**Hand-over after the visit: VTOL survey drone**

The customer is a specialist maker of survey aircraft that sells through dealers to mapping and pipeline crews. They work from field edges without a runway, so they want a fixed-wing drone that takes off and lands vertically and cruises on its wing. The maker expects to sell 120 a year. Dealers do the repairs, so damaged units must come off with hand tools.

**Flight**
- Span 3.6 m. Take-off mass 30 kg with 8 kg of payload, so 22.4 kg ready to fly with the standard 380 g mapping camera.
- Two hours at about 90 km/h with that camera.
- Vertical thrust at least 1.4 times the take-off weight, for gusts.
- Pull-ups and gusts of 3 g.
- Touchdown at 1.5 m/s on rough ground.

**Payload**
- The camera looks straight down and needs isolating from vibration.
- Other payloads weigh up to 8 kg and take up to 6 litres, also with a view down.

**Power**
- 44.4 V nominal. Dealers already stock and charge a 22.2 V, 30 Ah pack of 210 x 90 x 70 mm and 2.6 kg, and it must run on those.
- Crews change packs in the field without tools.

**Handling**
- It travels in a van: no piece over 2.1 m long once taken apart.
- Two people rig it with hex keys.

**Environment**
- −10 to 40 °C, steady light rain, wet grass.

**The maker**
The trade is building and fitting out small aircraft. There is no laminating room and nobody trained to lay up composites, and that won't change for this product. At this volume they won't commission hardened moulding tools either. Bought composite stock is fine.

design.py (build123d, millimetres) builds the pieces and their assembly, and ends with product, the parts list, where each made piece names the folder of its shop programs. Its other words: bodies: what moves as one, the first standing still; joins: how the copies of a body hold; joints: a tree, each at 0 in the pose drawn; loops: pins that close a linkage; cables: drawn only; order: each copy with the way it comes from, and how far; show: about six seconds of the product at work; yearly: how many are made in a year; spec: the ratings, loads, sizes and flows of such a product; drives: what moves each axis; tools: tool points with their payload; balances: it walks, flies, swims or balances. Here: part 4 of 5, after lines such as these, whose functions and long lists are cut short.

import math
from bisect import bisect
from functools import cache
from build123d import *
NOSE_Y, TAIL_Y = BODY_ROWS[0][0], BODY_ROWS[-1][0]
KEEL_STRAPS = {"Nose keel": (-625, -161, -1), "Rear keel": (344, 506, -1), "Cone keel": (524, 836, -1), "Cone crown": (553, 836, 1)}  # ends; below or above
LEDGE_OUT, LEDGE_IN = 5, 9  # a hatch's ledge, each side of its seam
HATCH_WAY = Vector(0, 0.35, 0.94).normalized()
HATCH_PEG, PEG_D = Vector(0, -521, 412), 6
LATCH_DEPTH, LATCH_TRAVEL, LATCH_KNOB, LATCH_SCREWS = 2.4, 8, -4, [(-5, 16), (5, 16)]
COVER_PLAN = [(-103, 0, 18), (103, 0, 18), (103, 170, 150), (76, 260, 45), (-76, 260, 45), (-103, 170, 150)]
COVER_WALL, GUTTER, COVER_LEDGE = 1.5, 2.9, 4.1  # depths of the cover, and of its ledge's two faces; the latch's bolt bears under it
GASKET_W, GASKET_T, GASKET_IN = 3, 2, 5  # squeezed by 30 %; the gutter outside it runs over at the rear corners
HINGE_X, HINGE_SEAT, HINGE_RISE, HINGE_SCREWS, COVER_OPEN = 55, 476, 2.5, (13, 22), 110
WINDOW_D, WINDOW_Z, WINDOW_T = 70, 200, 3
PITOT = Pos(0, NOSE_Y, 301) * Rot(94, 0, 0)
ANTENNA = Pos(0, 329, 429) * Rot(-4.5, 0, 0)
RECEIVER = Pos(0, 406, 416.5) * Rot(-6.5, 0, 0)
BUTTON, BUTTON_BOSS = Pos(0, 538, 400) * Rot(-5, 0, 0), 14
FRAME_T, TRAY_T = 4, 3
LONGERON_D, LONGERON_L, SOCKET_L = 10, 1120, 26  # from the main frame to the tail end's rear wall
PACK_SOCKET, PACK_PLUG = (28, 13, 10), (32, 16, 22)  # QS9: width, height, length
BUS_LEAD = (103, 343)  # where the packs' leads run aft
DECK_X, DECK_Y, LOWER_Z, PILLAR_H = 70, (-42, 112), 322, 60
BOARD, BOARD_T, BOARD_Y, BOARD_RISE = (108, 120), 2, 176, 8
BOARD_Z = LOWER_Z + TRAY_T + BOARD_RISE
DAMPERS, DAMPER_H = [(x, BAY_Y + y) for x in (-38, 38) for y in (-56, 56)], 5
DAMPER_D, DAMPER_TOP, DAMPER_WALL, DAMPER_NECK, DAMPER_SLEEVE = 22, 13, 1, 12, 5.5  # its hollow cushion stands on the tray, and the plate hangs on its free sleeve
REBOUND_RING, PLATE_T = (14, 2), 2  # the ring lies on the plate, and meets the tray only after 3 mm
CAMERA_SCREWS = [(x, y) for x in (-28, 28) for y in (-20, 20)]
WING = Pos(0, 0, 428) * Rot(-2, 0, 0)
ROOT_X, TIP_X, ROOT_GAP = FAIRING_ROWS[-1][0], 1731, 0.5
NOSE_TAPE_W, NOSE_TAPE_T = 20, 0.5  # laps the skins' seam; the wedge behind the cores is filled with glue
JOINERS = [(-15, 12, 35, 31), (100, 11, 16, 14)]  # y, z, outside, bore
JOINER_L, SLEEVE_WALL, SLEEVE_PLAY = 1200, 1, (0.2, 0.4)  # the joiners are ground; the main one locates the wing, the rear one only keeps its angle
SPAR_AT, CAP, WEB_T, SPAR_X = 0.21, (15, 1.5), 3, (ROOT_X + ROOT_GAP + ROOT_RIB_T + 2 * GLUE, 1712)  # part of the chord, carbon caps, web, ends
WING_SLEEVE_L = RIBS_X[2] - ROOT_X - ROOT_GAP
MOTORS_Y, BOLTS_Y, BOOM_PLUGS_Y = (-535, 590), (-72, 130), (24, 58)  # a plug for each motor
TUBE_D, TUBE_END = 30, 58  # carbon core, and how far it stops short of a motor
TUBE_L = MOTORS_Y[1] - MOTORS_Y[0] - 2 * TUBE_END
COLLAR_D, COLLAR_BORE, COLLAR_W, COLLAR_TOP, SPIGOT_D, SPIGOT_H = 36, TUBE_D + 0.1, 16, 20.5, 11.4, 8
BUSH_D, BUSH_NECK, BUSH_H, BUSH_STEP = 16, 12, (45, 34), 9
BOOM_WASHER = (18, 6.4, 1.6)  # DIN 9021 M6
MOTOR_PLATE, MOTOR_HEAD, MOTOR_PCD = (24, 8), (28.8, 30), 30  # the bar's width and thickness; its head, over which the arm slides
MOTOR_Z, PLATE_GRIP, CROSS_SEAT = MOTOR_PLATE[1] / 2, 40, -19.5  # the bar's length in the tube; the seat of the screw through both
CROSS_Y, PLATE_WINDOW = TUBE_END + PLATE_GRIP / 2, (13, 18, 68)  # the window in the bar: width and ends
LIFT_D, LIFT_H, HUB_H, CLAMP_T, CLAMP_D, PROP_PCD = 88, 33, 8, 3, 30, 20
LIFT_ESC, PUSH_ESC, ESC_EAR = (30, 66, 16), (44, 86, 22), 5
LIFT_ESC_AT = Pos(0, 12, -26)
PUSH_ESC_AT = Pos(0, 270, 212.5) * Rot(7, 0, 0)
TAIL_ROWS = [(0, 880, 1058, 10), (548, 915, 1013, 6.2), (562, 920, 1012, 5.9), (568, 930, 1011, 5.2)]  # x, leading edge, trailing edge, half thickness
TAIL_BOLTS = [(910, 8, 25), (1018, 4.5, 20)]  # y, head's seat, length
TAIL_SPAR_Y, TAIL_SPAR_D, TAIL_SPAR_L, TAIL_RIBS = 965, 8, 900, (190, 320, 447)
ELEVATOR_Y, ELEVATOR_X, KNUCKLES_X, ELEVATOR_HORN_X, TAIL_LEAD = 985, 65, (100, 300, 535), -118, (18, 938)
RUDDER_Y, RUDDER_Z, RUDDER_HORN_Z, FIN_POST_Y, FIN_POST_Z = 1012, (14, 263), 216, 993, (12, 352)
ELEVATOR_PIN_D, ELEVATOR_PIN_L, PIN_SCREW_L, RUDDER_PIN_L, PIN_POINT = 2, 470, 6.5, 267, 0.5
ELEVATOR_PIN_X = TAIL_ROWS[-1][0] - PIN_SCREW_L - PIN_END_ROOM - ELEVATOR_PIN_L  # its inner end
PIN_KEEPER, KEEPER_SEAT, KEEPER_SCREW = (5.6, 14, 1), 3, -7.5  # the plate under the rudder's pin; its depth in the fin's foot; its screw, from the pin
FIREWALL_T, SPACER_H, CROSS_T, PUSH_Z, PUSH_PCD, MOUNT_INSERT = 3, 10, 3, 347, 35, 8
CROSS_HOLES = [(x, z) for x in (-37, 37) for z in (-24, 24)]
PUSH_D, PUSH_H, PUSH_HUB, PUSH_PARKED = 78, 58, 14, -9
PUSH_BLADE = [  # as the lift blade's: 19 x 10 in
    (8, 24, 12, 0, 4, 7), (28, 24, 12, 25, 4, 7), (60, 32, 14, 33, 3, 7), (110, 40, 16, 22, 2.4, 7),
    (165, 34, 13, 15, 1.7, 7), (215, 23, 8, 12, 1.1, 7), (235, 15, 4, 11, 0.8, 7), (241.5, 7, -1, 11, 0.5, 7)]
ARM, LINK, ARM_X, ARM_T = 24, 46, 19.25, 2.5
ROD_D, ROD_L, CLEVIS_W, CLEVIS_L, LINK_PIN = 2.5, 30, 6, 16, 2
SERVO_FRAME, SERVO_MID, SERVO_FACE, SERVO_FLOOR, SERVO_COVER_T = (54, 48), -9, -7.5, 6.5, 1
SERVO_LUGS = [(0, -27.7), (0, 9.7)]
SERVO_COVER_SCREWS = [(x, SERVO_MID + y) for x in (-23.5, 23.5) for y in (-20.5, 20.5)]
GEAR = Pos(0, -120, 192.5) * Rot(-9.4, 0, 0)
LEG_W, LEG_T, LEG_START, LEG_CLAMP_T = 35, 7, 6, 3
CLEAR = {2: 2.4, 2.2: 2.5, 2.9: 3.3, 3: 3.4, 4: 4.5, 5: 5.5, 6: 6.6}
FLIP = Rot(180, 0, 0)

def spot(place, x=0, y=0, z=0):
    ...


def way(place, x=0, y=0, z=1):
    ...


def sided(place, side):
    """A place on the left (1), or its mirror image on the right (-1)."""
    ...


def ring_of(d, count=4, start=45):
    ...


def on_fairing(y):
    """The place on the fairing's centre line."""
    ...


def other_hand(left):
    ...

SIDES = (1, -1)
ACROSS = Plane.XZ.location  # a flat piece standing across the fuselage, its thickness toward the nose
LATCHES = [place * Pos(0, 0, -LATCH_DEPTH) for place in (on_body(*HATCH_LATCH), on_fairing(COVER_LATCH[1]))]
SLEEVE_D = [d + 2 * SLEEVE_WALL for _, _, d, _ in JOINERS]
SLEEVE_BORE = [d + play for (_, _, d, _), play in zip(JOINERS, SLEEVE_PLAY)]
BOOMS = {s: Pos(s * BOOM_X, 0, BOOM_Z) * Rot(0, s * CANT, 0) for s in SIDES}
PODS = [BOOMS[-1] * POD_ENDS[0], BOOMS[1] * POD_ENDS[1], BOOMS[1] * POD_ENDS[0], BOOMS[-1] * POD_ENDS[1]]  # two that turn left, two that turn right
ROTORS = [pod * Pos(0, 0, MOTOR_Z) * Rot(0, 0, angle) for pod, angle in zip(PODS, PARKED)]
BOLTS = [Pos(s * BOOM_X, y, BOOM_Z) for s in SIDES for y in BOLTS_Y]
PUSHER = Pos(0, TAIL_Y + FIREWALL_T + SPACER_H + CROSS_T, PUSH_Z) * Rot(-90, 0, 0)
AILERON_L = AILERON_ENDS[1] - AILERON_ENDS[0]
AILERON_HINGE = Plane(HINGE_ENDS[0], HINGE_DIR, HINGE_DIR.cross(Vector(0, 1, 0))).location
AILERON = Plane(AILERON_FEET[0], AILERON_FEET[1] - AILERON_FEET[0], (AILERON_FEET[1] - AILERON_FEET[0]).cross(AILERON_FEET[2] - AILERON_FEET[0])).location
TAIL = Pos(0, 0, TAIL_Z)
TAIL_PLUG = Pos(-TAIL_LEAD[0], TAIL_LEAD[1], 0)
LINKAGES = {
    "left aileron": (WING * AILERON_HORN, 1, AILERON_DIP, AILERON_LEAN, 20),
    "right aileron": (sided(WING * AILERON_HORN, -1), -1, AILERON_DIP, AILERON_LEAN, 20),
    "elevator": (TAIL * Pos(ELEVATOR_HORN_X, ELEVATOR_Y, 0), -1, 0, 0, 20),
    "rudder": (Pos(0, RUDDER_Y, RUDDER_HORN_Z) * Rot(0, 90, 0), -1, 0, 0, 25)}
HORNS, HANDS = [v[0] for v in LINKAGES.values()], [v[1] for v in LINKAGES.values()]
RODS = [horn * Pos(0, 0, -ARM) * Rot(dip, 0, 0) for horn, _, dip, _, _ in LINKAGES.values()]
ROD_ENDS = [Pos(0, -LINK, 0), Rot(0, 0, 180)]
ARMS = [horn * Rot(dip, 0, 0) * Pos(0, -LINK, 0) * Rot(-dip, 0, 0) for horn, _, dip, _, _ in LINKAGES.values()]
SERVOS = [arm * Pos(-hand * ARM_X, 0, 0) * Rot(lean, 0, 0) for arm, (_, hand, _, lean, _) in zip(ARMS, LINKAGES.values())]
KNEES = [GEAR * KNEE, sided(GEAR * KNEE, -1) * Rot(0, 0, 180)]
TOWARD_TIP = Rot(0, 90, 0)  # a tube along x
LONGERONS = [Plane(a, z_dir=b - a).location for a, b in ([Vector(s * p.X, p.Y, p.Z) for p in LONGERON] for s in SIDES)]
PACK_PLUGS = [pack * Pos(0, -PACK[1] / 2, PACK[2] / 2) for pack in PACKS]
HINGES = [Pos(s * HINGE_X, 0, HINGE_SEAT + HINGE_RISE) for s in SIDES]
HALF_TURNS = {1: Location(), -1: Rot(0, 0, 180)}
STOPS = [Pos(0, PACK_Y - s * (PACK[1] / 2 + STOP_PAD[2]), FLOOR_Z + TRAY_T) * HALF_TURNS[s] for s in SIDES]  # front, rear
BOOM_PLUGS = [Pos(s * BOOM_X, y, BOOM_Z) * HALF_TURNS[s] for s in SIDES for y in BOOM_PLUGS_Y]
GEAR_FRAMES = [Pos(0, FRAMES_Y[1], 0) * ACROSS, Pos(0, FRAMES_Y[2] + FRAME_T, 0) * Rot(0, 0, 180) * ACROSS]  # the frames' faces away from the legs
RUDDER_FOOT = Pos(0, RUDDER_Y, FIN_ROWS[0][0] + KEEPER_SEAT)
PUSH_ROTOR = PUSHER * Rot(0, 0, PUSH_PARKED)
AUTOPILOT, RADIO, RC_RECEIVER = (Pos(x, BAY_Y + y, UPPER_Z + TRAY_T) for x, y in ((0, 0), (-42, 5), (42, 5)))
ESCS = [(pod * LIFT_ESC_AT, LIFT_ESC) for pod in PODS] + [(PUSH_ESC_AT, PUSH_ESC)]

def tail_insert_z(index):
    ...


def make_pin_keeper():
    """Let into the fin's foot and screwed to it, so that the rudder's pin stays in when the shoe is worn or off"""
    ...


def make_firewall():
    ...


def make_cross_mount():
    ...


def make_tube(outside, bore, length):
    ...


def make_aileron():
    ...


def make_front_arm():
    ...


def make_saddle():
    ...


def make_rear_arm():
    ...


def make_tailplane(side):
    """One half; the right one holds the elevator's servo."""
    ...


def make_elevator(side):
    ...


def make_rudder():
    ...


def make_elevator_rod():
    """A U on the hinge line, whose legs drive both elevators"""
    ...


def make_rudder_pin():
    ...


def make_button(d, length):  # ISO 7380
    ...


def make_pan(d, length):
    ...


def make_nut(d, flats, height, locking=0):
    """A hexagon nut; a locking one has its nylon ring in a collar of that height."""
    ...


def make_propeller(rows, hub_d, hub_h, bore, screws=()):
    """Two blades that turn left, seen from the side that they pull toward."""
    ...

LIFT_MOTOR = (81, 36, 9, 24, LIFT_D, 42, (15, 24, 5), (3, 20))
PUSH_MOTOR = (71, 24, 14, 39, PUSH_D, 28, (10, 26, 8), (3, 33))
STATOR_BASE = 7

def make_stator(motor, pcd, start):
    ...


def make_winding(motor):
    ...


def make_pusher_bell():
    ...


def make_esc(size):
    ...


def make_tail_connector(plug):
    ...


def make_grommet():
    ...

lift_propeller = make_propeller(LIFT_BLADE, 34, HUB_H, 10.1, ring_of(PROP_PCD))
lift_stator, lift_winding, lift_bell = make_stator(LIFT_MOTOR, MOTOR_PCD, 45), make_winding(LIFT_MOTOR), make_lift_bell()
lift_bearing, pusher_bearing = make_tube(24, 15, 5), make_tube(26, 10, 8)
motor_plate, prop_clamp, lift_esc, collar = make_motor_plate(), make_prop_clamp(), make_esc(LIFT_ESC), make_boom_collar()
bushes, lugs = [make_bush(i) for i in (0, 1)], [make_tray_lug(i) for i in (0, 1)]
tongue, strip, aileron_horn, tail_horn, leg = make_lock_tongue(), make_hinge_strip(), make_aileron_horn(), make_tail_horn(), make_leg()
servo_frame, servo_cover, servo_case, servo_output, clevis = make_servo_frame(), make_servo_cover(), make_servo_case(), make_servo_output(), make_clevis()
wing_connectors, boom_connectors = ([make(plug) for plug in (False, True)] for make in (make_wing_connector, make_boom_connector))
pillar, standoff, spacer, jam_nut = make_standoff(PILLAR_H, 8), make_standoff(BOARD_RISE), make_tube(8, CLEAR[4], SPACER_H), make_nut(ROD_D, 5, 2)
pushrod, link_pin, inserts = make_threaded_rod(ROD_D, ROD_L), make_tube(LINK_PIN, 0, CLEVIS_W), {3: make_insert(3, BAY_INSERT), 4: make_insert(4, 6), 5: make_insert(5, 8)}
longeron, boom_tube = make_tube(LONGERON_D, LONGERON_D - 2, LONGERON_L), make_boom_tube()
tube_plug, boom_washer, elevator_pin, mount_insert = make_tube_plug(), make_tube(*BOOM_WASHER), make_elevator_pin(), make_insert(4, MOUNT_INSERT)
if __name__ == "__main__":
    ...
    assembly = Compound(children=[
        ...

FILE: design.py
        *[place * Pos(0, 0, COLLAR_TOP) * bushes[1] for place in BOLTS[1::2]],  # Rear bush
        *[place * boom_connectors[0] for place in BOOM_PLUGS],  # Boom socket
        WING * AILERON * make_aileron(),  # Left aileron-1
        sided(WING * AILERON, -1) * other_hand(make_aileron()),  # Right aileron-1
        *[sided(WING * AILERON_HINGE * Pos(AILERON_L / 2, 0, 0), s) * strip for s in SIDES],  # Hinge strip
        *[place * aileron_horn for place in HORNS[:2]],  # Aileron horn
        *[place * servo_frame for place in SERVOS[:2]],  # Servo frame

        BOOMS[1] * make_front_arm(),  # Left front arm-1
        BOOMS[1] * make_saddle(),  # Left saddle-1
        BOOMS[1] * make_rear_arm(),  # Left rear arm-1
        BOOMS[-1] * other_hand(make_front_arm()),  # Right front arm-1
        BOOMS[-1] * other_hand(make_saddle()),  # Right saddle-1
        BOOMS[-1] * other_hand(make_rear_arm()),  # Right rear arm-1
        *[BOOMS[s] * Pos(0, MOTORS_Y[0] + TUBE_END, 0) * Rot(-90, 0, 0) * boom_tube for s in SIDES],  # Boom tube
        *[place * collar for place in BOLTS],  # Boom collar
        *[place * boom_connectors[1] for place in BOOM_PLUGS],  # Boom plug
        *[place * Pos(0, 0, COLLAR_TOP + height) * boom_washer for place, height in zip(BOLTS, BUSH_H * 2)],  # Boom washer
        *[place * Pos(0, 0, COLLAR_TOP + BUSH_H[0] + BOOM_WASHER[2]) * make_button(6, 50) for place in BOLTS[0::2]],  # Front boom bolt
        *[place * Pos(0, 0, COLLAR_TOP + BUSH_H[1] + BOOM_WASHER[2]) * make_button(6, 40) for place in BOLTS[1::2]],  # Rear boom bolt
        *[pod * Pos(0, TUBE_END, 0) * tube_plug for pod in PODS],  # Tube plug
        *[pod * Pos(0, 0, -MOTOR_Z) * motor_plate for pod in PODS],  # Motor plate
        *[pod * Pos(0, CROSS_Y, CROSS_SEAT) * FLIP * make_button(4, 35) for pod in PODS],  # Cross screw
        *[pod * Pos(0, 0, MOTOR_Z) * lift_stator for pod in PODS],  # Lift stator
        *[pod * Pos(0, 0, MOTOR_Z) * lift_winding for pod in PODS],  # Lift winding
        *[pod * Pos(0, 0, MOTOR_Z + z) * lift_bearing for pod in PODS for z in LIFT_MOTOR[-1]],  # Lift bearing
        *[rotor * lift_bell for rotor in ROTORS],  # Lift bell
        *[pod * Pos(x, y, -MOTOR_Z) * FLIP * make_button(4, 14) for pod in PODS for x, y in ring_of(MOTOR_PCD)],  # Lift motor screw
        *[rotor * Pos(0, 0, LIFT_H) * lift_propeller for rotor in ROTORS[:2]],  # Left-turning propeller
        *[rotor * Pos(0, 0, LIFT_H) * other_hand(lift_propeller) for rotor in ROTORS[2:]],  # Right-turning propeller
        *[rotor * Pos(0, 0, LIFT_H + HUB_H) * prop_clamp for rotor in ROTORS],  # Propeller clamp
        *[rotor * Pos(x, y, LIFT_H + HUB_H + CLAMP_T) * make_button(3, 16) for rotor in ROTORS for x, y in ring_of(PROP_PCD)],  # Propeller screw
        *[pod * LIFT_ESC_AT * lift_esc for pod in PODS],  # Lift controller
        PUSH_ESC_AT * make_esc(PUSH_ESC),  # Pusher controller-1
        *[place * Pos(0, s * (size[1] / 2 + ESC_EAR), 3) * FLIP * make_pan(2.9, 9.5) for place, size in ESCS for s in SIDES],  # Controller screw

        Pos(0, TAIL_Y + FIREWALL_T, PUSH_Z) * ACROSS * make_firewall(),  # Firewall-1
        Pos(0, TAIL_Y + FIREWALL_T, PUSH_Z) * ACROSS * make_grommet(),  # Grommet-1
        *[PUSHER * Pos(x, y, -CROSS_T - SPACER_H) * spacer for x, y in CROSS_HOLES],  # Mount spacer
        PUSHER * Pos(0, 0, -CROSS_T) * make_cross_mount(),  # Cross mount-1
        *[PUSHER * Pos(x, y, -CROSS_T - SPACER_H - FIREWALL_T) * mount_insert for x, y in CROSS_HOLES],  # Mount insert
        *[PUSHER * Pos(x, y, 0) * make_button(4, 25) for x, y in CROSS_HOLES],  # Mount screw
        *[PUSHER * Pos(x, y, -CROSS_T) * FLIP * make_button(4, 8) for x, y in ring_of(PUSH_PCD, start=0)],  # Pusher motor screw
        PUSHER * make_stator(PUSH_MOTOR, PUSH_PCD, 0),  # Pusher stator-1
        PUSHER * make_winding(PUSH_MOTOR),  # Pusher winding-1
        *[PUSHER * Pos(0, 0, z) * pusher_bearing for z in PUSH_MOTOR[-1]],  # Pusher bearing
        PUSH_ROTOR * make_pusher_bell(),  # Pusher bell-1
        PUSH_ROTOR * Pos(0, 0, PUSH_H + PUSH_HUB) * FLIP * make_propeller(PUSH_BLADE, 34, PUSH_HUB, 10.1),  # Pusher propeller-1
        PUSH_ROTOR * Pos(0, 0, PUSH_H + PUSH_HUB) * make_tube(20, 10.5, 2),  # Pusher washer-1
        PUSH_ROTOR * Pos(0, 0, PUSH_H + PUSH_HUB + 2) * make_nut(10, 16, 8.4, 3),  # Pusher nut-1

        TAIL * make_tailplane(1),  # Left tailplane-1
        TAIL * make_tailplane(-1),  # Right tailplane-1
        TAIL * Pos(-TAIL_SPAR_L / 2, TAIL_SPAR_Y, 0) * TOWARD_TIP * make_tube(TAIL_SPAR_D, TAIL_SPAR_D - 2, TAIL_SPAR_L),  # Tail spar-1
        *[Pos(0, TAIL_BOLTS[i][0], tail_insert_z(i)) * inserts[5] for i in (0, 1)],  # Tail insert
        TAIL * Pos(0, *TAIL_BOLTS[0][:2]) * make_button(5, TAIL_BOLTS[0][2]),  # Front tail bolt-1
        TAIL * Pos(0, *TAIL_BOLTS[1][:2]) * make_button(5, TAIL_BOLTS[1][2]),  # Rear tail bolt-1
        TAIL_PLUG * make_tail_connector(False),  # Tail socket-1
        TAIL_PLUG * make_tail_connector(True),  # Tail plug-1
        TAIL * make_elevator(1),  # Left elevator-1
        TAIL * make_elevator(-1),  # Right elevator-1
        TAIL * Pos(0, ELEVATOR_Y, 0) * make_elevator_rod(),  # Elevator rod-1
        *[TAIL * Pos(s * ELEVATOR_PIN_X, ELEVATOR_Y, 0) * Rot(0, s * 90, 0) * elevator_pin for s in SIDES],  # Elevator pin
        *[TAIL * Pos(s * TAIL_ROWS[-1][0], ELEVATOR_Y, 0) * Rot(0, s * 90, 0) * make_pan(2.9, PIN_SCREW_L) for s in SIDES],  # Pin screw
        Location() * make_rudder(),  # Rudder-1
        RUDDER_FOOT * make_rudder_pin(),  # Rudder pin-1
        RUDDER_FOOT * Pos(0, 0, -PIN_KEEPER[2]) * make_pin_keeper(),  # Pin keeper-1
        RUDDER_FOOT * Pos(0, KEEPER_SCREW, -PIN_KEEPER[2]) * FLIP * make_pan(2.2, 6.5),  # Keeper screw-1
        *[place * Plane.YZ.location * tail_horn for place in HORNS[2:]],  # Tail horn

        *[place * Rot(0, 90 - 90 * hand, 0) * servo_case for place, hand in zip(SERVOS, HANDS)],  # Servo case
        *[place * HALF_TURNS[hand] * servo_output for place, hand in zip(ARMS, HANDS)],  # Servo arm
        *[place * Pos(x, y, -1) * FLIP * make_pan(2.2, 6.5) for place in SERVOS for x, y in SERVO_LUGS],  # Servo screw
        *[place * Pos(0, 0, SERVO_FACE - SERVO_COVER_T / 2) * Rot(0, 90 - 90 * hand, 0) * servo_cover for place, hand in zip(SERVOS, HANDS)],  # Servo cover
        *[place * Pos(x, y, SERVO_FACE - SERVO_COVER_T) * FLIP * make_pan(2.2, 6.5) for place in SERVOS for x, y in SERVO_COVER_SCREWS],  # Servo cover screw
        *[place * Pos(0, (ROD_L - LINK) / 2, 0) * Rot(-90, 0, 0) * pushrod for place in RODS],  # Pushrod
        *[place * end * clevis for place in RODS for end in ROD_ENDS],  # Clevis
        *[place * end * Pos(0, CLEVIS_L, 0) * Rot(-90, 0, 0) * jam_nut for place in RODS for end in ROD_ENDS],  # Jam nut
        *[place * Pos(-CLEVIS_W / 2, y, 0) * TOWARD_TIP * link_pin for place in RODS for y in (-LINK, 0)],  # Clevis pin
    ])


# ---------------------------------------------------------------- product
WHITE, BLACK, CARBON, BLADE = "#c6d6ea paint", "black plastic", "#26282b plastic", "#5d6b85 plastic"
ALLOY, STRONG_ALLOY = "aluminium 6061-T6", "aluminium 7075-T6"
UP, DOWN, AFT, AHEAD, LEFT, RIGHT = (Vector(v) for v in ((0, 0, 1), (0, 0, -1), (0, 1, 0), (0, -1, 0), (1, 0, 0), (-1, 0, 0)))
HANDED = ((1, "Left", 1), (2, "Right", -1))  # copy, name, side
ROTOR_NAMES = ("front right rotor", "rear left rotor", "front left rotor", "rear right rotor")
PROPELLERS = ("Left-turning propeller-1", "Left-turning propeller-2", "Right-turning propeller-1", "Right-turning propeller-2")
FRAME_NAMES = ("Nose frame", "Battery frame", "Main frame", "Rear frame", "Cone frame", "Tail frame")
RIB_NAMES = ("Inner rib", "Sleeve rib", "Stop rib", "Aileron rib", "Inner servo rib", "Outer servo rib", "Outer rib")
SURFACES = (["Left aileron-1", "Aileron horn-1"], ["Right aileron-1", "Aileron horn-2"],
            ["Right elevator-1", "Tail horn-1", "Left elevator-1", "Elevator rod-1", "Elevator pin-1", "Elevator pin-2", "Pin screw-1", "Pin screw-2"], ["Rudder-1", "Tail horn-2"])


def xyz(v):
    return [round(c, 4) for c in v]


def copies(name, count=1, batch=0):
    return [f"{name}-{batch * count + k + 1}" for k in range(count)]


def both(*names):
    return [f"{hand} {name}" for name in names for hand in ("Left", "Right")]


def made(names, material, finish, **more):
    return {name: {"folder": name.lower().replace(" ", "_"), "material": material, "finish": finish, **more} for name in names}


def bought(name, material, finish, grams, **more):
    return {"bought": name, "material": material, "finish": finish, "grams": grams, **more}


def standard(name, *pieces, **more):
    return {piece: {"bought": name, **more} for piece in pieces}


def carbon_tube(outside, bore, length, kind="carbon tube"):
    return bought(f"{kind} {outside:g} x {bore:g} x {length:g}", "carbon fibre", CARBON, round(math.pi / 4 * (outside ** 2 - bore ** 2) * length * 0.00155))


def thread(d, places, z0, z1, male=False, pitch=None):
    pitch = pitch or {2: 0.4, 3: 0.5, 4: 0.7, 5: 0.8, 6: 1, 10: 1.5}[d]
    return [{"male": male, "d": d, "pitch": pitch, "from": xyz((x, y, z0)), "to": xyz((x, y, z1))} for x, y in places]


LIFT_UNIT, PUSH_UNIT = "brushless outrunner motor 8115 KV180 44.4 V 3200 W", "brushless outrunner motor 7125 KV190 44.4 V 3000 W"
SERVO_UNIT, LATCH_UNIT, HINGE_UNIT = "digital wing servo 30 x 10 x 30, 7.4 V, 1.5 N m", "spring hatch latch 44 x 16", "flat hinge 16 x 48"
AXIS = [(0, 0)]
PIECES = {
    **made(["Centre section", "Rear fairing", "Belly panel", "Cooler panel", "Cone sleeve", "Tail end", "Fin", "Rudder"], "PA12", WHITE),
    **made(["Front hatch", "Hatch sill", "Centre cover", "Payload hatch"], "PA12", WHITE),
    **made(both("root block", "wing tip", "front arm", "saddle", "rear arm", "tailplane", "elevator"), "PA12", WHITE),
    **made(["Nose plug", *both("boom rib"), "Aileron horn", "Servo frame", "Tube plug", "Root shear block", "Outer shear block"], "PA12", "white plastic"),
    **made([f"{name} strap" for name in KEEL_STRAPS], "PA12", "white plastic"),
    **made(both("upper core", "lower core"), "foam", "white plastic"),  # rigid PET foam of 150 kg/m3
    **made(["Stop pad"], "foam", "black rubber"),
    **made(both("hull", "cone", "upper skin", "lower skin"), "ASA", WHITE),
    **made(both("aileron"), "spruce", WHITE),
    **made(["Hinge strip"], "fabric", "#c6d6ea fabric", flexible=True),  # aramid
    **made(["Servo cover", "Latch shutter"], "ABS", WHITE),
    **made(["Wear shoe"], "rubber", "#c6d6ea rubber"),  # polyurethane
    **made([*FRAME_NAMES, *RIB_NAMES, "Root rib", "Spar web", "Rear spar", "Aileron spar", "Battery tray", "Lower tray", "Upper tray"], "plywood", "plywood"),
    **made(["Main tray lug", "Rear tray lug", "Payload plate", "Payload rail", "Leg plate", "Leg clamp", "Nut plate", "Firewall", "Tail horn", "Boom collar",
            "Front bush", "Rear bush"], ALLOY, "aluminium"),
    **made(["Propeller clamp", "Cross mount"], ALLOY, "#4a5468 anodised aluminium"),
    **made(["Motor plate"], STRONG_ALLOY, "#4a5468 anodised aluminium"),
    **made(["Leg bracket", "Lock tongue"], STRONG_ALLOY, "aluminium"),
    **made(["Battery stop"], "aluminium 5052-H32", "aluminium"),
    **made(["Rudder pin", "Pin keeper", "Elevator pin", "Elevator rod"], "stainless steel 304", "stainless steel"),
    **made(["Distribution board"], "FR4", "green"),
    "Fin post": carbon_tube(TAIL_SPAR_D, TAIL_SPAR_D - 2, FIN_POST_Z[1] - FIN_POST_Z[0]),
    "Tail spar": carbon_tube(TAIL_SPAR_D, TAIL_SPAR_D - 2, TAIL_SPAR_L),
    "Longeron": carbon_tube(LONGERON_D, LONGERON_D - 2, LONGERON_L),
    "Boom tube": carbon_tube(TUBE_D, TUBE_D - 2, TUBE_L),
    **{f"{name} joiner": carbon_tube(*j[2:], JOINER_L, "ground carbon joiner tube") for name, j in zip(("Main", "Rear"), JOINERS)},
    **{f"{name} {where} sleeve": carbon_tube(d, bore, length)
       for name, d, bore in zip(("Main", "Rear"), SLEEVE_D, SLEEVE_BORE) for where, length in (("root", 2 * ROOT_X), ("wing", WING_SLEEVE_L))},
    **{name: bought(f"glass-cloth tape {NOSE_TAPE_W} x {NOSE_TAPE_T}, cut for the {name.split()[0].lower()} wing", "fabric", "white fabric", 16) for name in both("nose tape")},
    "Spar cap": bought(f"pultruded carbon strip {CAP[0]} x {CAP[1]}", "carbon fibre", CARBON, round(CAP[0] * CAP[1] * (SPAR_X[1] - SPAR_X[0]) * 0.00155)),
    "Leg": bought(f"glass-epoxy leaf spring {LEG_W} x {LEG_T}, unidirectional with cross plies, 900 MPa, black", "glass fibre", "#191c24 plastic", 133),
    "Cover gasket": bought(f"self-adhesive soft EPDM sponge tape {GASKET_W} x {GASKET_T}", "foam", "black rubber", 1),
    "Lift stator": bought(LIFT_UNIT, "steel", "black paint", 170, threads=thread(4, ring_of(MOTOR_PCD), 0, STATOR_BASE)),
    "Lift winding": bought(LIFT_UNIT, "copper", "#8a4a2c paint", 115),
    "Lift bearing": bought(LIFT_UNIT, "steel", "steel", 7),
    "Lift bell": bought(LIFT_UNIT, "aluminium", "black paint", 150, threads=thread(3, ring_of(PROP_PCD), LIFT_H, LIFT_H - 6)),
    "Pusher stator": bought(PUSH_UNIT, "steel", "black paint", 230, threads=thread(4, ring_of(PUSH_PCD, start=0), 0, STATOR_BASE)),
    "Pusher winding": bought(PUSH_UNIT, "copper", "#8a4a2c paint", 140),
    "Pusher bearing": bought(PUSH_UNIT, "steel", "steel", 19),
    "Pusher bell": bought(PUSH_UNIT, "steel", "black paint", 220, threads=thread(10, AXIS, PUSH_H + 42, PUSH_H + 10, True)),
    "Left-turning propeller": bought("carbon propeller 26 x 8.5 CCW", "carbon fibre", BLADE, 68),
    "Right-turning propeller": bought("carbon propeller 26 x 8.5 CW", "carbon fibre", BLADE, 68),
    "Pusher propeller": bought("pusher propeller 19 x 10", "PA6-GF30", "#6b7280 plastic", 95),
    "Lift controller": bought("brushless motor controller (ESC) 12S 80 A with current limit", "aluminium", "black paint", 85),
    "Pusher controller": bought("brushless motor controller (ESC) 12S 115 A with current limit", "aluminium", "black paint", 150),
    "Servo case": bought(SERVO_UNIT, "aluminium", "#a3242b paint", 24),
    "Servo arm": bought(SERVO_UNIT, "aluminium", "aluminium", 3),
    "Clevis": bought("steel clevis M2.5", "steel", "steel", 1, threads=[{"male": False, "d": ROD_D, "pitch": 0.45, "from": [0, CLEVIS_L, 0], "to": [0, 7, 0]}]),
    "Battery": bought("lithium-ion battery 6S 22.2 V 30 Ah with protection board and thermistor", "plastic", "#2b4a8c plastic", 2600),
    "Battery plug": bought("QS9-S anti-spark plug, 160 A, 300 A peak", "PA6", BLACK, 30),
    "Main fuse": bought("MIDI fuse 125 A 58 V in its holder", "PA6", BLACK, 38),
    "Battery strap": bought("hook-and-loop strap 25 x 900", "webbing", "black fabric", 19, flexible=True),
    "Thumb screw": bought("knurled thumb screw DIN 464 M4 x 12", "stainless steel", "stainless steel", 9, threads=thread(4, AXIS, -12, 0, True)),
    "Screw retainer": bought("nylon retaining washer M4", "PA6", "white plastic", 0.1),
    "Boom washer": bought("wide washer DIN 9021 M6", "stainless steel", "stainless steel", 2.8),
    "Power module": bought("power module 60 V 400 A with current sensor and 5.3 V 3 A output", "plastic", BLACK, 85),
    "Servo regulator": bought("servo regulator (BEC) 60 V to 7.4 V, 12 A, with an ideal diode for parallel use", "aluminium", "black paint", 35),
    "Autopilot": bought("autopilot (flight controller) 5 V with IMU and barometer, on its carrier", "plastic", "#d9711c plastic", 75),
    "Telemetry radio": bought("telemetry radio 900 MHz 5 V 1 W", "aluminium", "aluminium", 30),
    "Control receiver": bought("radio control receiver 2.4 GHz 5 V", "plastic", BLACK, 14),
    "Airspeed sensor": bought("digital airspeed sensor 5 V", "plastic", BLACK, 5),
    "Pitot tube": bought("pitot-static tube 7 x 108", "aluminium", "aluminium", 9),
    "Satellite receiver": bought("GNSS receiver with compass 5 V", "plastic", BLACK, 32),
    "Antenna socket": bought("SMA bulkhead socket with base", "brass", "nickel", 8, threads=thread(6, AXIS, 20, 13, True, 0.7) + thread(8, AXIS, -16, 0, True, 0.75)),
    "Antenna": bought("whip antenna 900 MHz SMA", "plastic", BLACK, 20, threads=thread(6, AXIS, 13, 22, pitch=0.7)),  # SMA's 1/4-36 thread
    "Arming button": bought("arming push button with LED", "aluminium", "aluminium", 4),
    "Camera": bought("mapping camera 24 MP 12 V 8 W", "aluminium", "black paint", 380, threads=thread(3, CAMERA_SCREWS, 0, -6)),  # its own M3 holes, no tripod thread
    "Camera window": bought(f"optical glass disc {WINDOW_D} x {WINDOW_T}", "glass", "clear", 29),
    "Damper": bought(f"captive silicone damping ball {DAMPER_D} x {DAMPER_TOP}, 30 Shore A, 1.3 N/mm, for 0.1 to 0.15 kg, with aluminium cap and M3 sleeve", "silicone", "black rubber", 3,
                     threads=thread(3, AXIS, -TRAY_T - DAMPER_H, 8 - TRAY_T - DAMPER_H)),
    "Rebound ring": bought(f"silicone washer {REBOUND_RING[0]} x {DAMPER_SLEEVE} x {REBOUND_RING[1]}", "silicone", "black rubber", 0.3),
    "Grommet": bought("oval cable grommet 20 x 9", "rubber", "black rubber", 1),
    "Wing socket": bought("wing connector socket, 4 x 90 A and 8 signal pins", "PA6", BLACK, 26),
    "Wing plug": bought("wing connector plug, 4 x 90 A and 8 signal pins", "PA6", BLACK, 26),
    "Boom socket": bought("keyed right-angle motor connector socket, 2 x 90 A and 2 signal pins", "PA6", BLACK, 13),
    "Boom plug": bought("keyed right-angle motor connector plug, 2 x 90 A and 2 signal pins", "PA6", BLACK, 11),
    "Tail socket": bought("round servo socket, 3 pins, keyed", "PA6", BLACK, 3),
    "Tail plug": bought("round servo plug, 3 pins, keyed", "PA6", BLACK, 2),
    "Latch body": bought(LATCH_UNIT, "PA6", BLACK, 5, threads=thread(2, LATCH_SCREWS, 0, -5)),
    "Latch bolt": bought(LATCH_UNIT, "steel", "dark grey paint", 5),
    "Fixed hinge leaf": bought(HINGE_UNIT, "stainless steel", "stainless steel", 4),
    "Moving hinge leaf": bought(HINGE_UNIT, "stainless steel", "stainless steel", 3),
    "Tray pillar": bought(f"hexagon spacer M3 x {PILLAR_H}, male and female", "aluminium", "aluminium", 4,
                          threads=thread(3, AXIS, 0, 10) + thread(3, AXIS, PILLAR_H + 8, PILLAR_H, True)),
    "Board standoff": bought(f"hexagon spacer M3 x {BOARD_RISE}, female", "brass", "brass", 1, threads=thread(3, AXIS, 0, BOARD_RISE)),
    "Mount spacer": bought(f"round spacer 8 x {CLEAR[4]} x {SPACER_H}", "aluminium", "aluminium", 1),
    # Against the motors' shaking, each machine screw without a locking nut or a knurled head has a nylon patch or thread locker
    **standard("ISO7380 M3x6", "Board screw", "Camera screw"),
    **standard("ISO7380 M3x8", "Damper screw", "Payload hatch screw"),
    **standard("ISO7380 M3x12", "Fuse screw"),
    **standard("ISO7380 M3x16", "Propeller screw", "Pillar screw", finish="stainless steel"),
    **standard("ISO7380 M4x6", "Blanking screw", finish="blackened steel"),
    **standard("ISO7380 M4x8", "Pusher motor screw"),
    **standard("ISO7380 M4x12", "Stop screw", finish="stainless steel"),
    **standard("ISO7380 M4x14", "Lift motor screw"),
    **standard("ISO7380 M4x16", "Frame bolt", finish="stainless steel"),
    **standard("ISO7380 M4x25", "Mount screw", finish="stainless steel"),
    **standard("ISO7380 M4x35", "Cross screw", finish="stainless steel"),
    **standard("ISO7380 M5x20", "Rear tail bolt", finish="stainless steel"),
    **standard("ISO7380 M5x25", "Front tail bolt", "Wing lock screw", finish="stainless steel"),
    **standard("ISO7380 M5x30", "Bracket bolt", "Leg screw", finish="stainless steel"),
    **standard("ISO7380 M6x40", "Rear boom bolt", finish="stainless steel"),
    **standard("ISO7380 M6x50", "Front boom bolt", finish="stainless steel"),
    **standard("ISO7045 M2x6", "Latch screw"),
    **standard("TAPPING 2.2x6.5", "Hinge screw", "Servo screw", "Servo cover screw", "Keeper screw"),
    **standard("TAPPING 2.2x9.5", "Peg screw"),
    **standard("TAPPING 2.9x6.5", "Pin screw"),
    **standard("TAPPING 2.9x9.5", "Controller screw"),
    **standard("INSERT M3x6", "Hatch insert"),
    **standard("INSERT M4x6", "Sling insert"),
    **standard("INSERT M4x8", "Mount insert"),
    **standard("INSERT M5x8", "Tail insert"),
    **standard("ISO7089 M10", "Pusher washer"),

    **standard("ISO10511 M3", "Fuse nut"),
    **standard("ISO10511 M4", "Frame nut"),
    **standard("ISO7040 M5", "Leg nut"),
    **standard("ISO7040 M10", "Pusher nut"),
    **standard("ISO4035 M8x0.75", "Antenna nut"),
    **standard("ROD M2.5x30", "Pushrod"),
    **standard("ISO4032 M2.5", "Jam nut"),
    **standard("ISO2338 2x6", "Clevis pin")}

BODIES = {"airframe": [], "pusher": ["Pusher bell-1", "Pusher propeller-1", "Pusher washer-1", "Pusher nut-1"],
          "front hatch": ["Front hatch-1", "Peg screw-1", "Latch body-1", *copies("Latch screw", 2)], "hatch latch": ["Latch bolt-1"],
          "centre cover": ["Centre cover-1", "Latch body-2", *copies("Latch screw", 2, 1), *copies("Moving hinge leaf", 2), *copies("Hinge screw", 4, 1)],
          "cover latch": ["Latch bolt-2", "Latch shutter-1"]}
JOINTS, LOOPS, DRIVES, JOINS = [], [], [], []


def joint(name, kind, on, place, axis, **more):
    JOINTS.append({"name": name, "type": kind, "on": on, "moves": name, "at": xyz(spot(place)), "axis": xyz(way(place, *axis)), **more})


def join(how, one, *others):
    JOINS.extend([one, other, how] for other in others)


# The drives' ratings are estimates for motors and servos of these sizes
# A lift motor gives 0.053 N m an ampere, and its controller is set to 77 A of phase current: 4 N m, which turns the propeller at 6050 rpm and lifts 13.3 kg.
# With 76 milliohm in motor, controller and leads that takes 39.5 V and 3040 W, so the four lift 1.6 times 33 kg down to 39.6 V, and draw no more from full packs.
# In hover at 33 kg each gives 2.5 N m at 4770 rpm on 1460 W. The pusher's controller is set to 71 A, 3.5 N m, and to 3000 W.
for k, name in enumerate(ROTOR_NAMES):
    BODIES[name] = [f"Lift bell-{k + 1}", PROPELLERS[k], f"Propeller clamp-{k + 1}", *copies("Propeller screw", 4, k)]
    joint(name, "hinge", "airframe", ROTORS[k], UP if k < 2 else DOWN)
    DRIVES.append({"joint": name, "by": [f"Lift stator-{k + 1}", f"Lift bell-{k + 1}"], "rated": 3, "peak": 4, "speed": 6050 * 6})
joint("pusher", "hinge", "airframe", PUSHER, DOWN)
DRIVES.append({"joint": "pusher", "by": ["Pusher stator-1", "Pusher bell-1"], "rated": 2, "peak": 3.5, "speed": 8000 * 6})
for k, (name, linkage) in enumerate(LINKAGES.items()):
    BODIES.update({name: SURFACES[k], f"{name} servo": [f"Servo arm-{k + 1}"],
                   f"{name} rod": [f"Pushrod-{k + 1}", *copies("Clevis", 2, k), *copies("Jam nut", 2, k), *copies("Clevis pin", 2, k)]})
    joint(name, "hinge", "airframe", HORNS[k], LEFT, range=[-linkage[-1], linkage[-1]], **({"flexes": f"Hinge strip-{k + 1}"} if k < 2 else {}))
    joint(f"{name} servo", "hinge", "airframe", ARMS[k], LEFT)
    joint(f"{name} rod", "hinge", f"{name} servo", RODS[k] * Pos(0, -LINK, 0), LEFT)
    LOOPS.append({"between": [f"{name} rod", name], "at": xyz(spot(RODS[k])), "axis": xyz(way(RODS[k], *LEFT))})
    DRIVES.append({"joint": name, "by": [f"Servo case-{k + 1}", f"Servo arm-{k + 1}"], "rated": 0.7, "peak": 1.5, "speed": 400})
    join("glue", *SURFACES[k][:2])
joint("front hatch", "slide", "airframe", Pos(HATCH_PEG), HATCH_WAY, range=[0, 300], comes_out=True, holds_by="hand", after={"hatch latch": LATCH_TRAVEL})
joint("centre cover", "hinge", "airframe", HINGES[0], LEFT, range=[0, COVER_OPEN], after={"cover latch": LATCH_TRAVEL}, holds_by="hand")
for k, (name, on) in enumerate((("hatch latch", "front hatch"), ("cover latch", "centre cover"))):
    joint(name, "slide", on, LATCHES[k], AHEAD, range=[0, LATCH_TRAVEL], holds_by=[f"Latch body-{k + 1}", f"Latch bolt-{k + 1}"])

# Sleeves, tongues, bushes, collars and connectors are bonded with their mates in place, which sets their fits; the order puts them in singly
join("glue", *both("hull-1"))
join("glue", *both("cone-1"))
for n, hand, _ in HANDED:
    frames = [f"{name}-1" for name in FRAME_NAMES]
    join("glue", f"{hand} hull-1", "Nose plug-1", "Hatch sill-1", f"{hand} root block-1", "Rear fairing-1", "Belly panel-1", "Cooler panel-1", "Cone sleeve-1",
         "Nose keel strap-1", "Rear keel strap-1", *frames[:4])
    join("glue", f"{hand} cone-1", "Cone sleeve-1", "Tail end-1", "Cone keel strap-1", "Cone crown strap-1", *frames[4:])
    join("glue", f"{hand} root block-1", "Centre section-1", "Rear fairing-1", "Main root sleeve-1", "Rear root sleeve-1", f"Wing socket-{n}")
join("glue", "Nose plug-1", "Pitot tube-1")
join("glue", "Centre section-1", "Rear fairing-1", "Main root sleeve-1", "Rear root sleeve-1")
join("glue", "Belly panel-1", "Leg plate-1", "Battery frame-1", "Main frame-1", "Battery tray-1")
join("glue", "Cone sleeve-1", "Arming button-1")  # bedded in silicone, which seals it and lets it be pulled
join("glue", "Tail end-1", "Fin-1", "Fin post-1", "Firewall-1", "Tail socket-1", *copies("Longeron", 2))
join("glue", "Fin-1", "Fin post-1", "Wear shoe-1")  # the shoe is peeled off to change it
join("glue", "Battery tray-1", "Nose frame-1", "Battery frame-1", "Main frame-1", *copies("Nut plate", 2))
for strap in copies("Battery strap", 2):
    join("tie", strap, "Battery tray-1", *copies("Battery", 2, 1))
for stop, pad in zip(copies("Battery stop", 2), copies("Stop pad", 2)):
    join("glue", stop, pad)
join("glue", "Lower tray-1", "Main frame-1", "Rear frame-1")
join("glue", "Cover gasket-1", "Centre section-1", "Rear fairing-1")
join("glue", "Latch bolt-2", "Latch shutter-1")
join("glue", "Firewall-1", "Grommet-1")
join("glue", "Payload hatch-1", "Camera window-1")
for seat, *units in (("Upper tray-1", "Autopilot-1", "Telemetry radio-1", "Control receiver-1"), ("Lower tray-1", "Power module-1", *copies("Servo regulator", 2)),
                     ("Nose frame-1", "Airspeed sensor-1"), ("Rear fairing-1", "Satellite receiver-1")):
    join("glue", seat, *units)  # on adhesive foam pads, which damp them and peel off
join("glue", "Main root sleeve-1", *copies("Main tray lug", 2))
join("glue", "Rear root sleeve-1", *copies("Rear tray lug", 2))
join("glue", "Tail spar-1", "Left tailplane-1", "Right tailplane-1")  # in the solid roots only; it lies dry in the ribs, so tailplane and elevators shrink alike
join("glue", "Left tailplane-1", "Right tailplane-1")
join("glue", "Elevator rod-1", "Left elevator-1", "Right elevator-1")  # its legs are bedded in silicone in their blind sockets, and can be pulled
for seat, insert, count in (("Centre section-1", "Sling insert", 2), ("Tail end-1", "Tail insert", 2), ("Tail end-1", "Mount insert", 4), ("Belly panel-1", "Hatch insert", 2)):
    join("press", seat, *copies(insert, count))  # knurled, and melted in
for mount, ring in zip(copies("Damper", 4), copies("Rebound ring", 4)):
    join("press", mount, "Lower tray-1", ring)  # the rubber is pushed in, and on, by hand
for plug, seat in zip(copies("Battery plug", 4) + ["Tail plug-1"], copies("Battery", 4) + ["Tail socket-1"]):
    join("press", plug, seat)  # plugged by hand, and held by its sprung contacts
for screw, retainer in zip(copies("Thumb screw", 2), copies("Screw retainer", 2)):
    join("press", screw, retainer)  # it grips the thread, and keeps the screw in the stop
for pin, clevis in zip(copies("Clevis pin", 8), copies("Clevis", 8)):
    join("press", pin, clevis)  # the clevis's own pin, which a spring clip keeps
for n, hand, side in HANDED:
    root_rib, on_cores = f"Root rib-{n}", [f"{hand} boom rib-1", *[f"{name}-{n}" for name in RIB_NAMES]]
    blocks = [f"{name} shear block-{n}" for name in ("Root", "Outer")]
    join("glue", f"Longeron-{n}", *[f"{name}-1" for name in FRAME_NAMES[2:]])
    for face, cap in (("lower", n), ("upper", n + 2)):  # the wing is closed at 45 C, so that its skins are taut when cooler and hardly pressed in the sun
        join("glue", f"{hand} {face} skin-1", f"{hand} {face} core-1", f"{hand} nose tape-1", f"{hand} wing tip-1", f"Aileron spar-{n}", root_rib)
        join("glue", f"{hand} {face} core-1", f"Spar cap-{cap}", f"Rear spar-{n}", *on_cores)
    join("glue", f"{hand} upper skin-1", f"{hand} lower skin-1", f"Hinge strip-{n}")
    join("glue", f"Hinge strip-{n}", f"{hand} aileron-1")
    join("glue", f"Spar web-{n}", f"Spar cap-{n}", f"Spar cap-{n + 2}", *blocks, root_rib, *[rib for rib in on_cores if not rib.startswith("Sleeve")])
    join("glue", f"Rear spar-{n}", *on_cores[:5])
    join("glue", f"Aileron spar-{n}", *on_cores[4:])
    join("glue", f"Sleeve rib-{n}", f"Stop rib-{n}", blocks[1])
    join("glue", root_rib, f"Lock tongue-{n}", f"Wing plug-{n}", blocks[0])
    join("glue", f"{hand} boom rib-1", f"Front bush-{n}", f"Rear bush-{n}", *copies("Boom socket", 2, n - 1), *copies("Boom washer", 2, n - 1))
    join("glue", f"Servo frame-{n}", f"Inner servo rib-{n}", f"Outer servo rib-{n}")
    join("glue", f"Main wing sleeve-{n}", *blocks)
    for sleeve in ("Main", "Rear"):
        join("glue", f"{sleeve} wing sleeve-{n}", root_rib, *on_cores[:3])
    join("glue", f"Boom tube-{n}", f"{hand} front arm-1", f"{hand} saddle-1", f"{hand} rear arm-1", *copies("Boom collar", 2, n - 1))
    join("glue", f"{hand} saddle-1", f"{hand} front arm-1", f"{hand} rear arm-1", *copies("Boom plug", 2, n - 1))
POD_OWNERS = ("Right front arm-1", "Left rear arm-1", "Left front arm-1", "Right rear arm-1")
for k, arm in enumerate(POD_OWNERS):
    join("glue", f"Tube plug-{k + 1}", f"Motor plate-{k + 1}", f"Boom tube-{1 if arm.startswith('Left') else 2}")  # and the cross screw passes through all three


# ---- Order of assembly
def put(names, comes_from=None, travel=0):
    names = [names] if isinstance(names, str) else names
    return {"put": names, **({"from": xyz(comes_from), "travel": travel} if comes_from else {})}


def lead_in(name, *moves):
    return {"put": [name], "path": [xyz(move) for move in moves]}


def group(name, *parts):
    return {"group": name, "steps": list(parts)}


def linkage_steps(k):
    below, across = way(SERVOS[k], *DOWN), way(RODS[k], *LEFT)
    return [put([f"Servo case-{k + 1}", f"Servo arm-{k + 1}"], below, 30), put(copies("Servo screw", 2, k), below, 25),
            put(f"Servo cover-{k + 1}", below, 35), put(copies("Servo cover screw", 4, k), below, 20),
            group(f"linkage {k + 1}", put(f"Pushrod-{k + 1}"),
                  *[put(copy, way(RODS[k], *end), 15) for name in ("Jam nut", "Clevis") for copy, end in zip(copies(name, 2, k), (AHEAD, AFT))]),
            put(f"@linkage {k + 1}", way(RODS[k], *DOWN), 20), put(copies("Clevis pin", 2, k), across, 12)]


def wing_steps(n, hand, side):
    up, out = way(WING), LEFT * side
    return group(
        f"{hand} wing", put(f"{hand} lower skin-1"),
        *[put(name, up, 70) for name in (f"{hand} lower core-1", f"{hand} nose tape-1", f"Spar cap-{n}", f"Spar web-{n}", f"Rear spar-{n}", f"Aileron spar-{n}")],
        group(f"{hand} boom rib", put(f"{hand} boom rib-1"), put(copies("Boom socket", 2, n - 1), DOWN, 40)),  # wired; their leads are laid while the wing is open
        put(f"@{hand} boom rib", up, 80),
        *[put(f"{name}-{n}", up, 80) for name in ("Root rib", *RIB_NAMES, "Servo frame", "Root shear block", "Outer shear block")],
        put(f"Lock tongue-{n}", out, 40), put([f"Main wing sleeve-{n}", f"Rear wing sleeve-{n}", f"Wing plug-{n}"], -out, WING_SLEEVE_L + 10),
        put(f"Spar cap-{n + 2}", up, 30), *[put(f"{hand} {name}-1", up, 60) for name in ("wing tip", "upper core", "upper skin")],
        put([f"Front bush-{n}", f"Rear bush-{n}"], DOWN, 60), put(copies("Boom washer", 2, n - 1), UP, 10),
        put(f"Hinge strip-{n}", AFT, 20),
        group(f"{hand} aileron", put(f"{hand} aileron-1"), put(f"Aileron horn-{n}", DOWN, 20)), put(f"@{hand} aileron", AFT, 60), *linkage_steps(n - 1))


def boom_steps(n, hand, side):
    arms = [group(f"{hand} {end} arm", put(f"{hand} {end} arm-1"), put(collar, UP, 50)) for end, collar in zip(("front", "rear"), copies("Boom collar", 2, n - 1))]
    mounts, pods = [], []
    for k in [k for k, arm in enumerate(POD_OWNERS) if arm.startswith(hand)]:
        up, out = way(PODS[k]), way(PODS[k], *AHEAD)
        motor = [f"Lift stator-{k + 1}", f"Lift winding-{k + 1}", *copies("Lift bearing", 2, k), f"Lift bell-{k + 1}"]
        mounts += [put(f"{name}-{k + 1}", out, PLATE_GRIP + 10) for name in ("Tube plug", "Motor plate")]
        pods += [put(f"Cross screw-{k + 1}", -up, 45), put(motor, up, 30), put(copies("Lift motor screw", 4, k), -up, 45),
                 put(f"Lift controller-{k + 1}", -up, 30), put(copies("Controller screw", 2, k), -up, 20)]
    return group(f"{hand} boom", put(f"Boom tube-{n}"), put(f"{hand} saddle-1", AFT, 600), put(copies("Boom plug", 2, n - 1), UP, 30), *mounts, *arms,
                 put(f"@{hand} front arm", AHEAD, 540), put(f"@{hand} rear arm", AFT, 540), *pods)


def lid_steps(k, name, *more):
    up = way(LATCHES[k])
    return group(name, put(f"{name}-1"), put([f"Latch body-{k + 1}", f"Latch bolt-{k + 1}"], -up, 30), put(copies("Latch screw", 2, k), up, 15), *more)


ORDER = [
    put("Left hull-1"), put("Nose plug-1", RIGHT, 60), put(["Nose keel strap-1", "Rear keel strap-1"], RIGHT, 30), put("Hatch sill-1", RIGHT, 250),
    group("belly", put("Belly panel-1"), put(copies("Hatch insert", 2), DOWN, 15), put("Leg plate-1", UP, 70), put("Main frame-1", UP, 80),
          put("Battery frame-1", AHEAD, 20),
          *[step for k, face in enumerate(GEAR_FRAMES) for step in (put(copies("Frame bolt", 4, k), way(face), 25), put(copies("Frame nut", 4, k), -way(face), 12))]),
    put("@belly", RIGHT, 250), put("Cooler panel-1", RIGHT, 140),
    put(["Nose frame-1", "Rear frame-1"], RIGHT, 250), put("Airspeed sensor-1", AHEAD, 15),
    *[group(f"stop {k}", put(f"Battery stop-{k}"), put(f"Stop pad-{k}", way(STOPS[k - 1], *AFT), 10), *more)
      for k, more in ((1, [put(copies("Thumb screw", 2), UP, 20), put(copies("Screw retainer", 2), DOWN, 15)]), (2, []))],
    group("battery tray", put("Battery tray-1"), put(copies("Nut plate", 2), DOWN, 15), put("@stop 2", UP, 15), put(copies("Main fuse", 2), UP, 15),
          put(copies("Stop screw", 2) + copies("Fuse screw", 4), UP, 20), put(copies("Fuse nut", 4), DOWN, 15)),
    lead_in("@battery tray", UP * 12, RIGHT * 220),
    group("avionics", put("Lower tray-1"), put(copies("Damper", 4), UP, 25), put(copies("Rebound ring", 4), DOWN, 20),
          put(["Power module-1", *copies("Servo regulator", 2)], UP, 30), put(copies("Board standoff", 4), UP, 20), put(copies("Board screw", 4), DOWN, 20),
          group("hanger", put("Upper tray-1"), put(["Autopilot-1", "Telemetry radio-1", "Control receiver-1"], UP, 40),
                put(copies("Main tray lug", 2) + copies("Rear tray lug", 2), UP, 30), put(copies("Tray pillar", 4), DOWN, 20)),
          put("@hanger", UP, 30), put(copies("Payload rail", 2), DOWN, 15), put(copies("Pillar screw", 4), DOWN, 25)),
    group("centre section", put("Centre section-1"), put(both("root block-1"), -way(WING), 30), put("@avionics", DOWN, 80),
          put(["Main root sleeve-1", "Rear root sleeve-1"], LEFT, 2 * ROOT_X + 10),
          put("Wing socket-1", LEFT, 30), put("Wing socket-2", RIGHT, 30), put(copies("Sling insert", 2), UP, 15), put(copies("Blanking screw", 2), UP, 15)),
    lead_in("@centre section", RIGHT * 5, UP * 200),
    group("rear fairing", put("Rear fairing-1"), put("Antenna socket-1", way(ANTENNA), 25), put("Antenna nut-1", -way(ANTENNA), 10)), put("@rear fairing", RIGHT, 260),
    put("Cone sleeve-1", RIGHT, 160), put("Left cone-1", LEFT, 90), put(["Cone keel strap-1", "Cone crown strap-1"], RIGHT, 30),
    put(["Cone frame-1", "Tail frame-1"], RIGHT, 150),
    group("tail end", put("Tail end-1"), put("Fin-1", DOWN, 20), put("Fin post-1", UP, 380), put(copies("Tail insert", 2), UP, 20),
          put(copies("Mount insert", 4), AFT, 15), put("Tail socket-1", UP, 25)),
    put("@tail end", RIGHT, 130), *[put(f"Longeron-{n}", way(LONGERONS[n - 1]), LONGERON_L + 20) for n, _, _ in HANDED],
    put("Firewall-1", AFT, 20), put("Grommet-1", AFT, 15), put("Right hull-1", RIGHT, 140), put("Right cone-1", RIGHT, 90), put("Pitot tube-1", way(PITOT), 50),
    put("Distribution board-1", UP, 160), put(copies("Board screw", 4, 1), UP, 150),  # through the centre cover's opening
    group("rudder", put("Rudder-1"), put("Tail horn-2", RIGHT, 20)), put("@rudder", AFT, 60), put("Rudder pin-1", DOWN, 290),
    put("Pin keeper-1", DOWN, 10), put("Keeper screw-1", DOWN, 15), put("Wear shoe-1", DOWN, 10),
    *linkage_steps(3),
    group("legs", put("Leg bracket-1"), *[step for k, knee in enumerate(KNEES) for step in (
        put(f"Leg-{k + 1}", way(knee, *LEFT), 50), put(f"Leg clamp-{k + 1}", -way(knee), 10), put(copies("Leg screw", 4, k), way(knee), 35), put(copies("Leg nut", 4, k), -way(knee), 12))]),
    put("@legs", -way(GEAR), 30), put(copies("Bracket bolt", 4), -way(GEAR), 40),
    put("Pusher controller-1", -way(PUSH_ESC_AT), 35), put(copies("Controller screw", 2, 4), -way(PUSH_ESC_AT), 20),
    group("pusher motor", put("Cross mount-1"), put(["Pusher stator-1", "Pusher winding-1", *copies("Pusher bearing", 2), "Pusher bell-1"], AFT, 20),
          put(copies("Pusher motor screw", 4), AHEAD, 20)),
    put(copies("Mount spacer", 4), AFT, 15), put("@pusher motor", AFT, 20), put(copies("Mount screw", 4), AFT, 80),
    put("Satellite receiver-1", way(RECEIVER), 25), put("Arming button-1", way(BUTTON), 25), put("Antenna-1", way(ANTENNA), 20),
    put("Cover gasket-1", UP, 20), lid_steps(1, "Centre cover", put("Latch shutter-1", way(LATCHES[1]), 12)),
    {**lead_in("@Centre cover", way(LATCHES[1] * Rot(-1, 0, 0), *AHEAD) * LATCH_TRAVEL, UP * 40),  # tilted, its bolt goes under the ledge first
     "turn": {"at": xyz(spot(on_fairing(COVER_PLAN[3][1] - LEDGE_IN), 0, 0, -COVER_LEDGE)), "axis": xyz(RIGHT), "angle": 1}},
    put(["Fixed hinge leaf-1", "Moving hinge leaf-1"], UP, 15), put(["Fixed hinge leaf-2", "Moving hinge leaf-2"], UP, 15),
    put(copies("Hinge screw", 8), UP, 15),
    put(["Main joiner-1", "Rear joiner-1"], LEFT, JOINER_L / 2 + ROOT_X + 10),
    *[step for n, hand, side in HANDED for step in (wing_steps(n, hand, side), put(f"@{hand} wing", LEFT * side, JOINER_L / 2 - ROOT_X + 20))],
    put(copies("Wing lock screw", 2), way(WING), 35),
    *[step for n, hand, side in HANDED for step in (boom_steps(n, hand, side), put(f"@{hand} boom", DOWN, 60))],
    put(copies("Front boom bolt", 2) + copies("Rear boom bolt", 2), UP, 60),
    group("tailplane", put("Tail spar-1"), put("Left tailplane-1", LEFT, 470), put("Right tailplane-1", RIGHT, 470),
          put("Elevator rod-1", DOWN, 20), put("Left elevator-1", AFT, 80),
          group("right elevator", put("Right elevator-1"), put("Tail horn-1", DOWN, 20)), put("@right elevator", AFT, 80),
          *[put(f"{name}-{n}", LEFT * side, travel) for n, _, side in HANDED for name, travel in (("Elevator pin", 490), ("Pin screw", 15))], *linkage_steps(2)),
    put("Tail plug-1", UP, 15), put("@tailplane", UP, 60), put(["Front tail bolt-1", "Rear tail bolt-1"], UP, 35),
    group("payload", put("Payload plate-1"), put("Camera-1", DOWN, 20), put(copies("Camera screw", 4), UP, 20)), put("@payload", DOWN, 125),
    put(copies("Damper screw", 4), DOWN, 120),
    group("payload hatch", put("Payload hatch-1"), put("Camera window-1", UP, 20)), put("@payload hatch", DOWN, 25), put(copies("Payload hatch screw", 2), DOWN, 20),
    *[lead_in(pack, AHEAD * 104, UP * 220) for pack in copies("Battery", 4)], *[{"put": [strap], "in_place": "threaded"} for strap in copies("Battery strap", 2)],
    put("@stop 1", UP, 220), *[lead_in(plug, AHEAD * 15, UP * 200) for plug in copies("Battery plug", 4)],
    lid_steps(0, "Front hatch", put("Peg screw-1", HATCH_WAY, 15)), put("@Front hatch", HATCH_WAY, 100),  # with its bolt drawn back by the knob
    *[step for k, rotor in enumerate(ROTORS) for step in (put(PROPELLERS[k], way(rotor), 20), put(f"Propeller clamp-{k + 1}", way(rotor), 15),
                                                          put(copies("Propeller screw", 4, k), way(rotor), 25))],
    put("Pusher propeller-1", AFT, 50), put("Pusher washer-1", AFT, 35), put("Pusher nut-1", AFT, 35)]

# ---- Wiring
# Main bus: two strings of two 6S packs, 44.4 V, 60 Ah. With 8 kg aboard it gives 132 A in hover (148 A from tired packs).
#   In transition the autopilot, which reads the power module, holds the pusher back so that the bus stays under 355 A.
#   Each string has 8 AWG leads, 160 A anti-spark plugs that isolate it, and a 125 A fuse in its plus; 4 AWG joins the 400 A power module to the board's studs.
#   Each of the five controllers has a 70 A blade fuse and an XT90 socket on the board, and a silicone pair of its own: 12 AWG, 88 A, to a lift rotor, 10 AWG to the pusher.
#   Lift controllers, 80 A: 33 A in hover; at their limit 63 A from full packs and 77 A from tired ones, for seconds, each through two 90 A poles of the wing
#   connector and its own boom connector. Pusher, 115 A: 71 A at its limit.
#   Each controller drives its motor by three phase leads and takes its throttle from the autopilot. The motors have no brakes and no encoders.
# Servo rail: 7.4 V from two 12 A regulators, each with a 5 A blade fuse and an XT30 socket on the board; either alone bears all four servos at stall, 11 A.
#   They feed the two ends of the autopilot's outputs, and from there the servos by three-core leads.
# Payload rail: 12 V, 1.5 A, from the board's regulator, behind a 2 A blade fuse, by an XT30 socket to the camera, which the autopilot triggers.
# Avionics rail: 5.3 V, 3 A, from the power module to the autopilot, which feeds the radios, the satellite receiver and the airspeed sensor.
#   Four-core leads run to the power module (volts and amps), the telemetry radio (serial), the satellite receiver (CAN) and the airspeed sensor (I2C).
# Stop: the arming button and the pilot's kill switch, both on the autopilot, cut the signals of all five controllers, which stop without one.
#   The button only readies them: the motors are started and stopped by radio, with nobody at the aircraft.
# Each lead has a keyed plug or bullet connectors at its unit, a hand's length of slack there, and a tie at each frame and rib
CABLES = []
POLES = ("red rubber", "black rubber")
SIGNAL = "grey rubber"


def cable(d, finish, *corners, place=Location(), side=1):
    """A lead along those corners, each rounded to four diameters."""
    points = [spot(place, *corner) for corner in corners]
    through = [(points[0], points[1] - points[0])]
    for a, b, c in zip(points, points[1:], points[2:]):
        before, after = (b - a).normalized(), (c - b).normalized()
        reach = min(4 * d * math.tan(math.radians(before.get_angle(after)) / 2) + d / 4, (b - through[-1][0]).length, (c - b).length - 0.5)
        through += [(b - before * reach, before)] * ((b - through[-1][0]).length > reach + 1) + [(b + after * reach, after)]
    through.append((points[-1], points[-1] - points[-2]))
    mirrored = [[Vector(side * v.X, v.Y, v.Z) for v in (p, along.normalized())] for p, along in through]
    CABLES.append({"d": d, "finish": finish, "through": [["airframe", xyz(p), xyz(along)] for p, along in mirrored]})


def ribbon(*corners, spread, signals=1, **where):
    """Cores side by side: plus, minus and one or two signals."""
    cores = (*POLES, "white rubber", SIGNAL)[:len(POLES) + signals]
    for k, colour in enumerate(cores):
        cable(1.2, colour, *[Vector(corner) + Vector(spread) * (k - (len(cores) - 1) / 2) for corner in corners], **where)


def pad(x, y, rise=0):
    return x, BOARD_Y + y, BOARD_Z + BOARD_T + rise


def socket(x, y, z=8):
    return spot(AUTOPILOT, x, y, z)


PLUG_Y, (LOW_PLUG_Z, HIGH_PLUG_Z) = spot(PACK_PLUGS[0]).Y - PACK_PLUG[2], (spot(plug).Z for plug in PACK_PLUGS[::2])
LINK_Y, LOOP_Y, (BUS_X, BUS_Z) = PLUG_Y - 20, PLUG_Y - 28, BUS_LEAD
POLE_X = 8  # in every pack's socket, plus lies so far left of the middle and minus so far right; a link joins the lower pack's plus to the upper one's minus
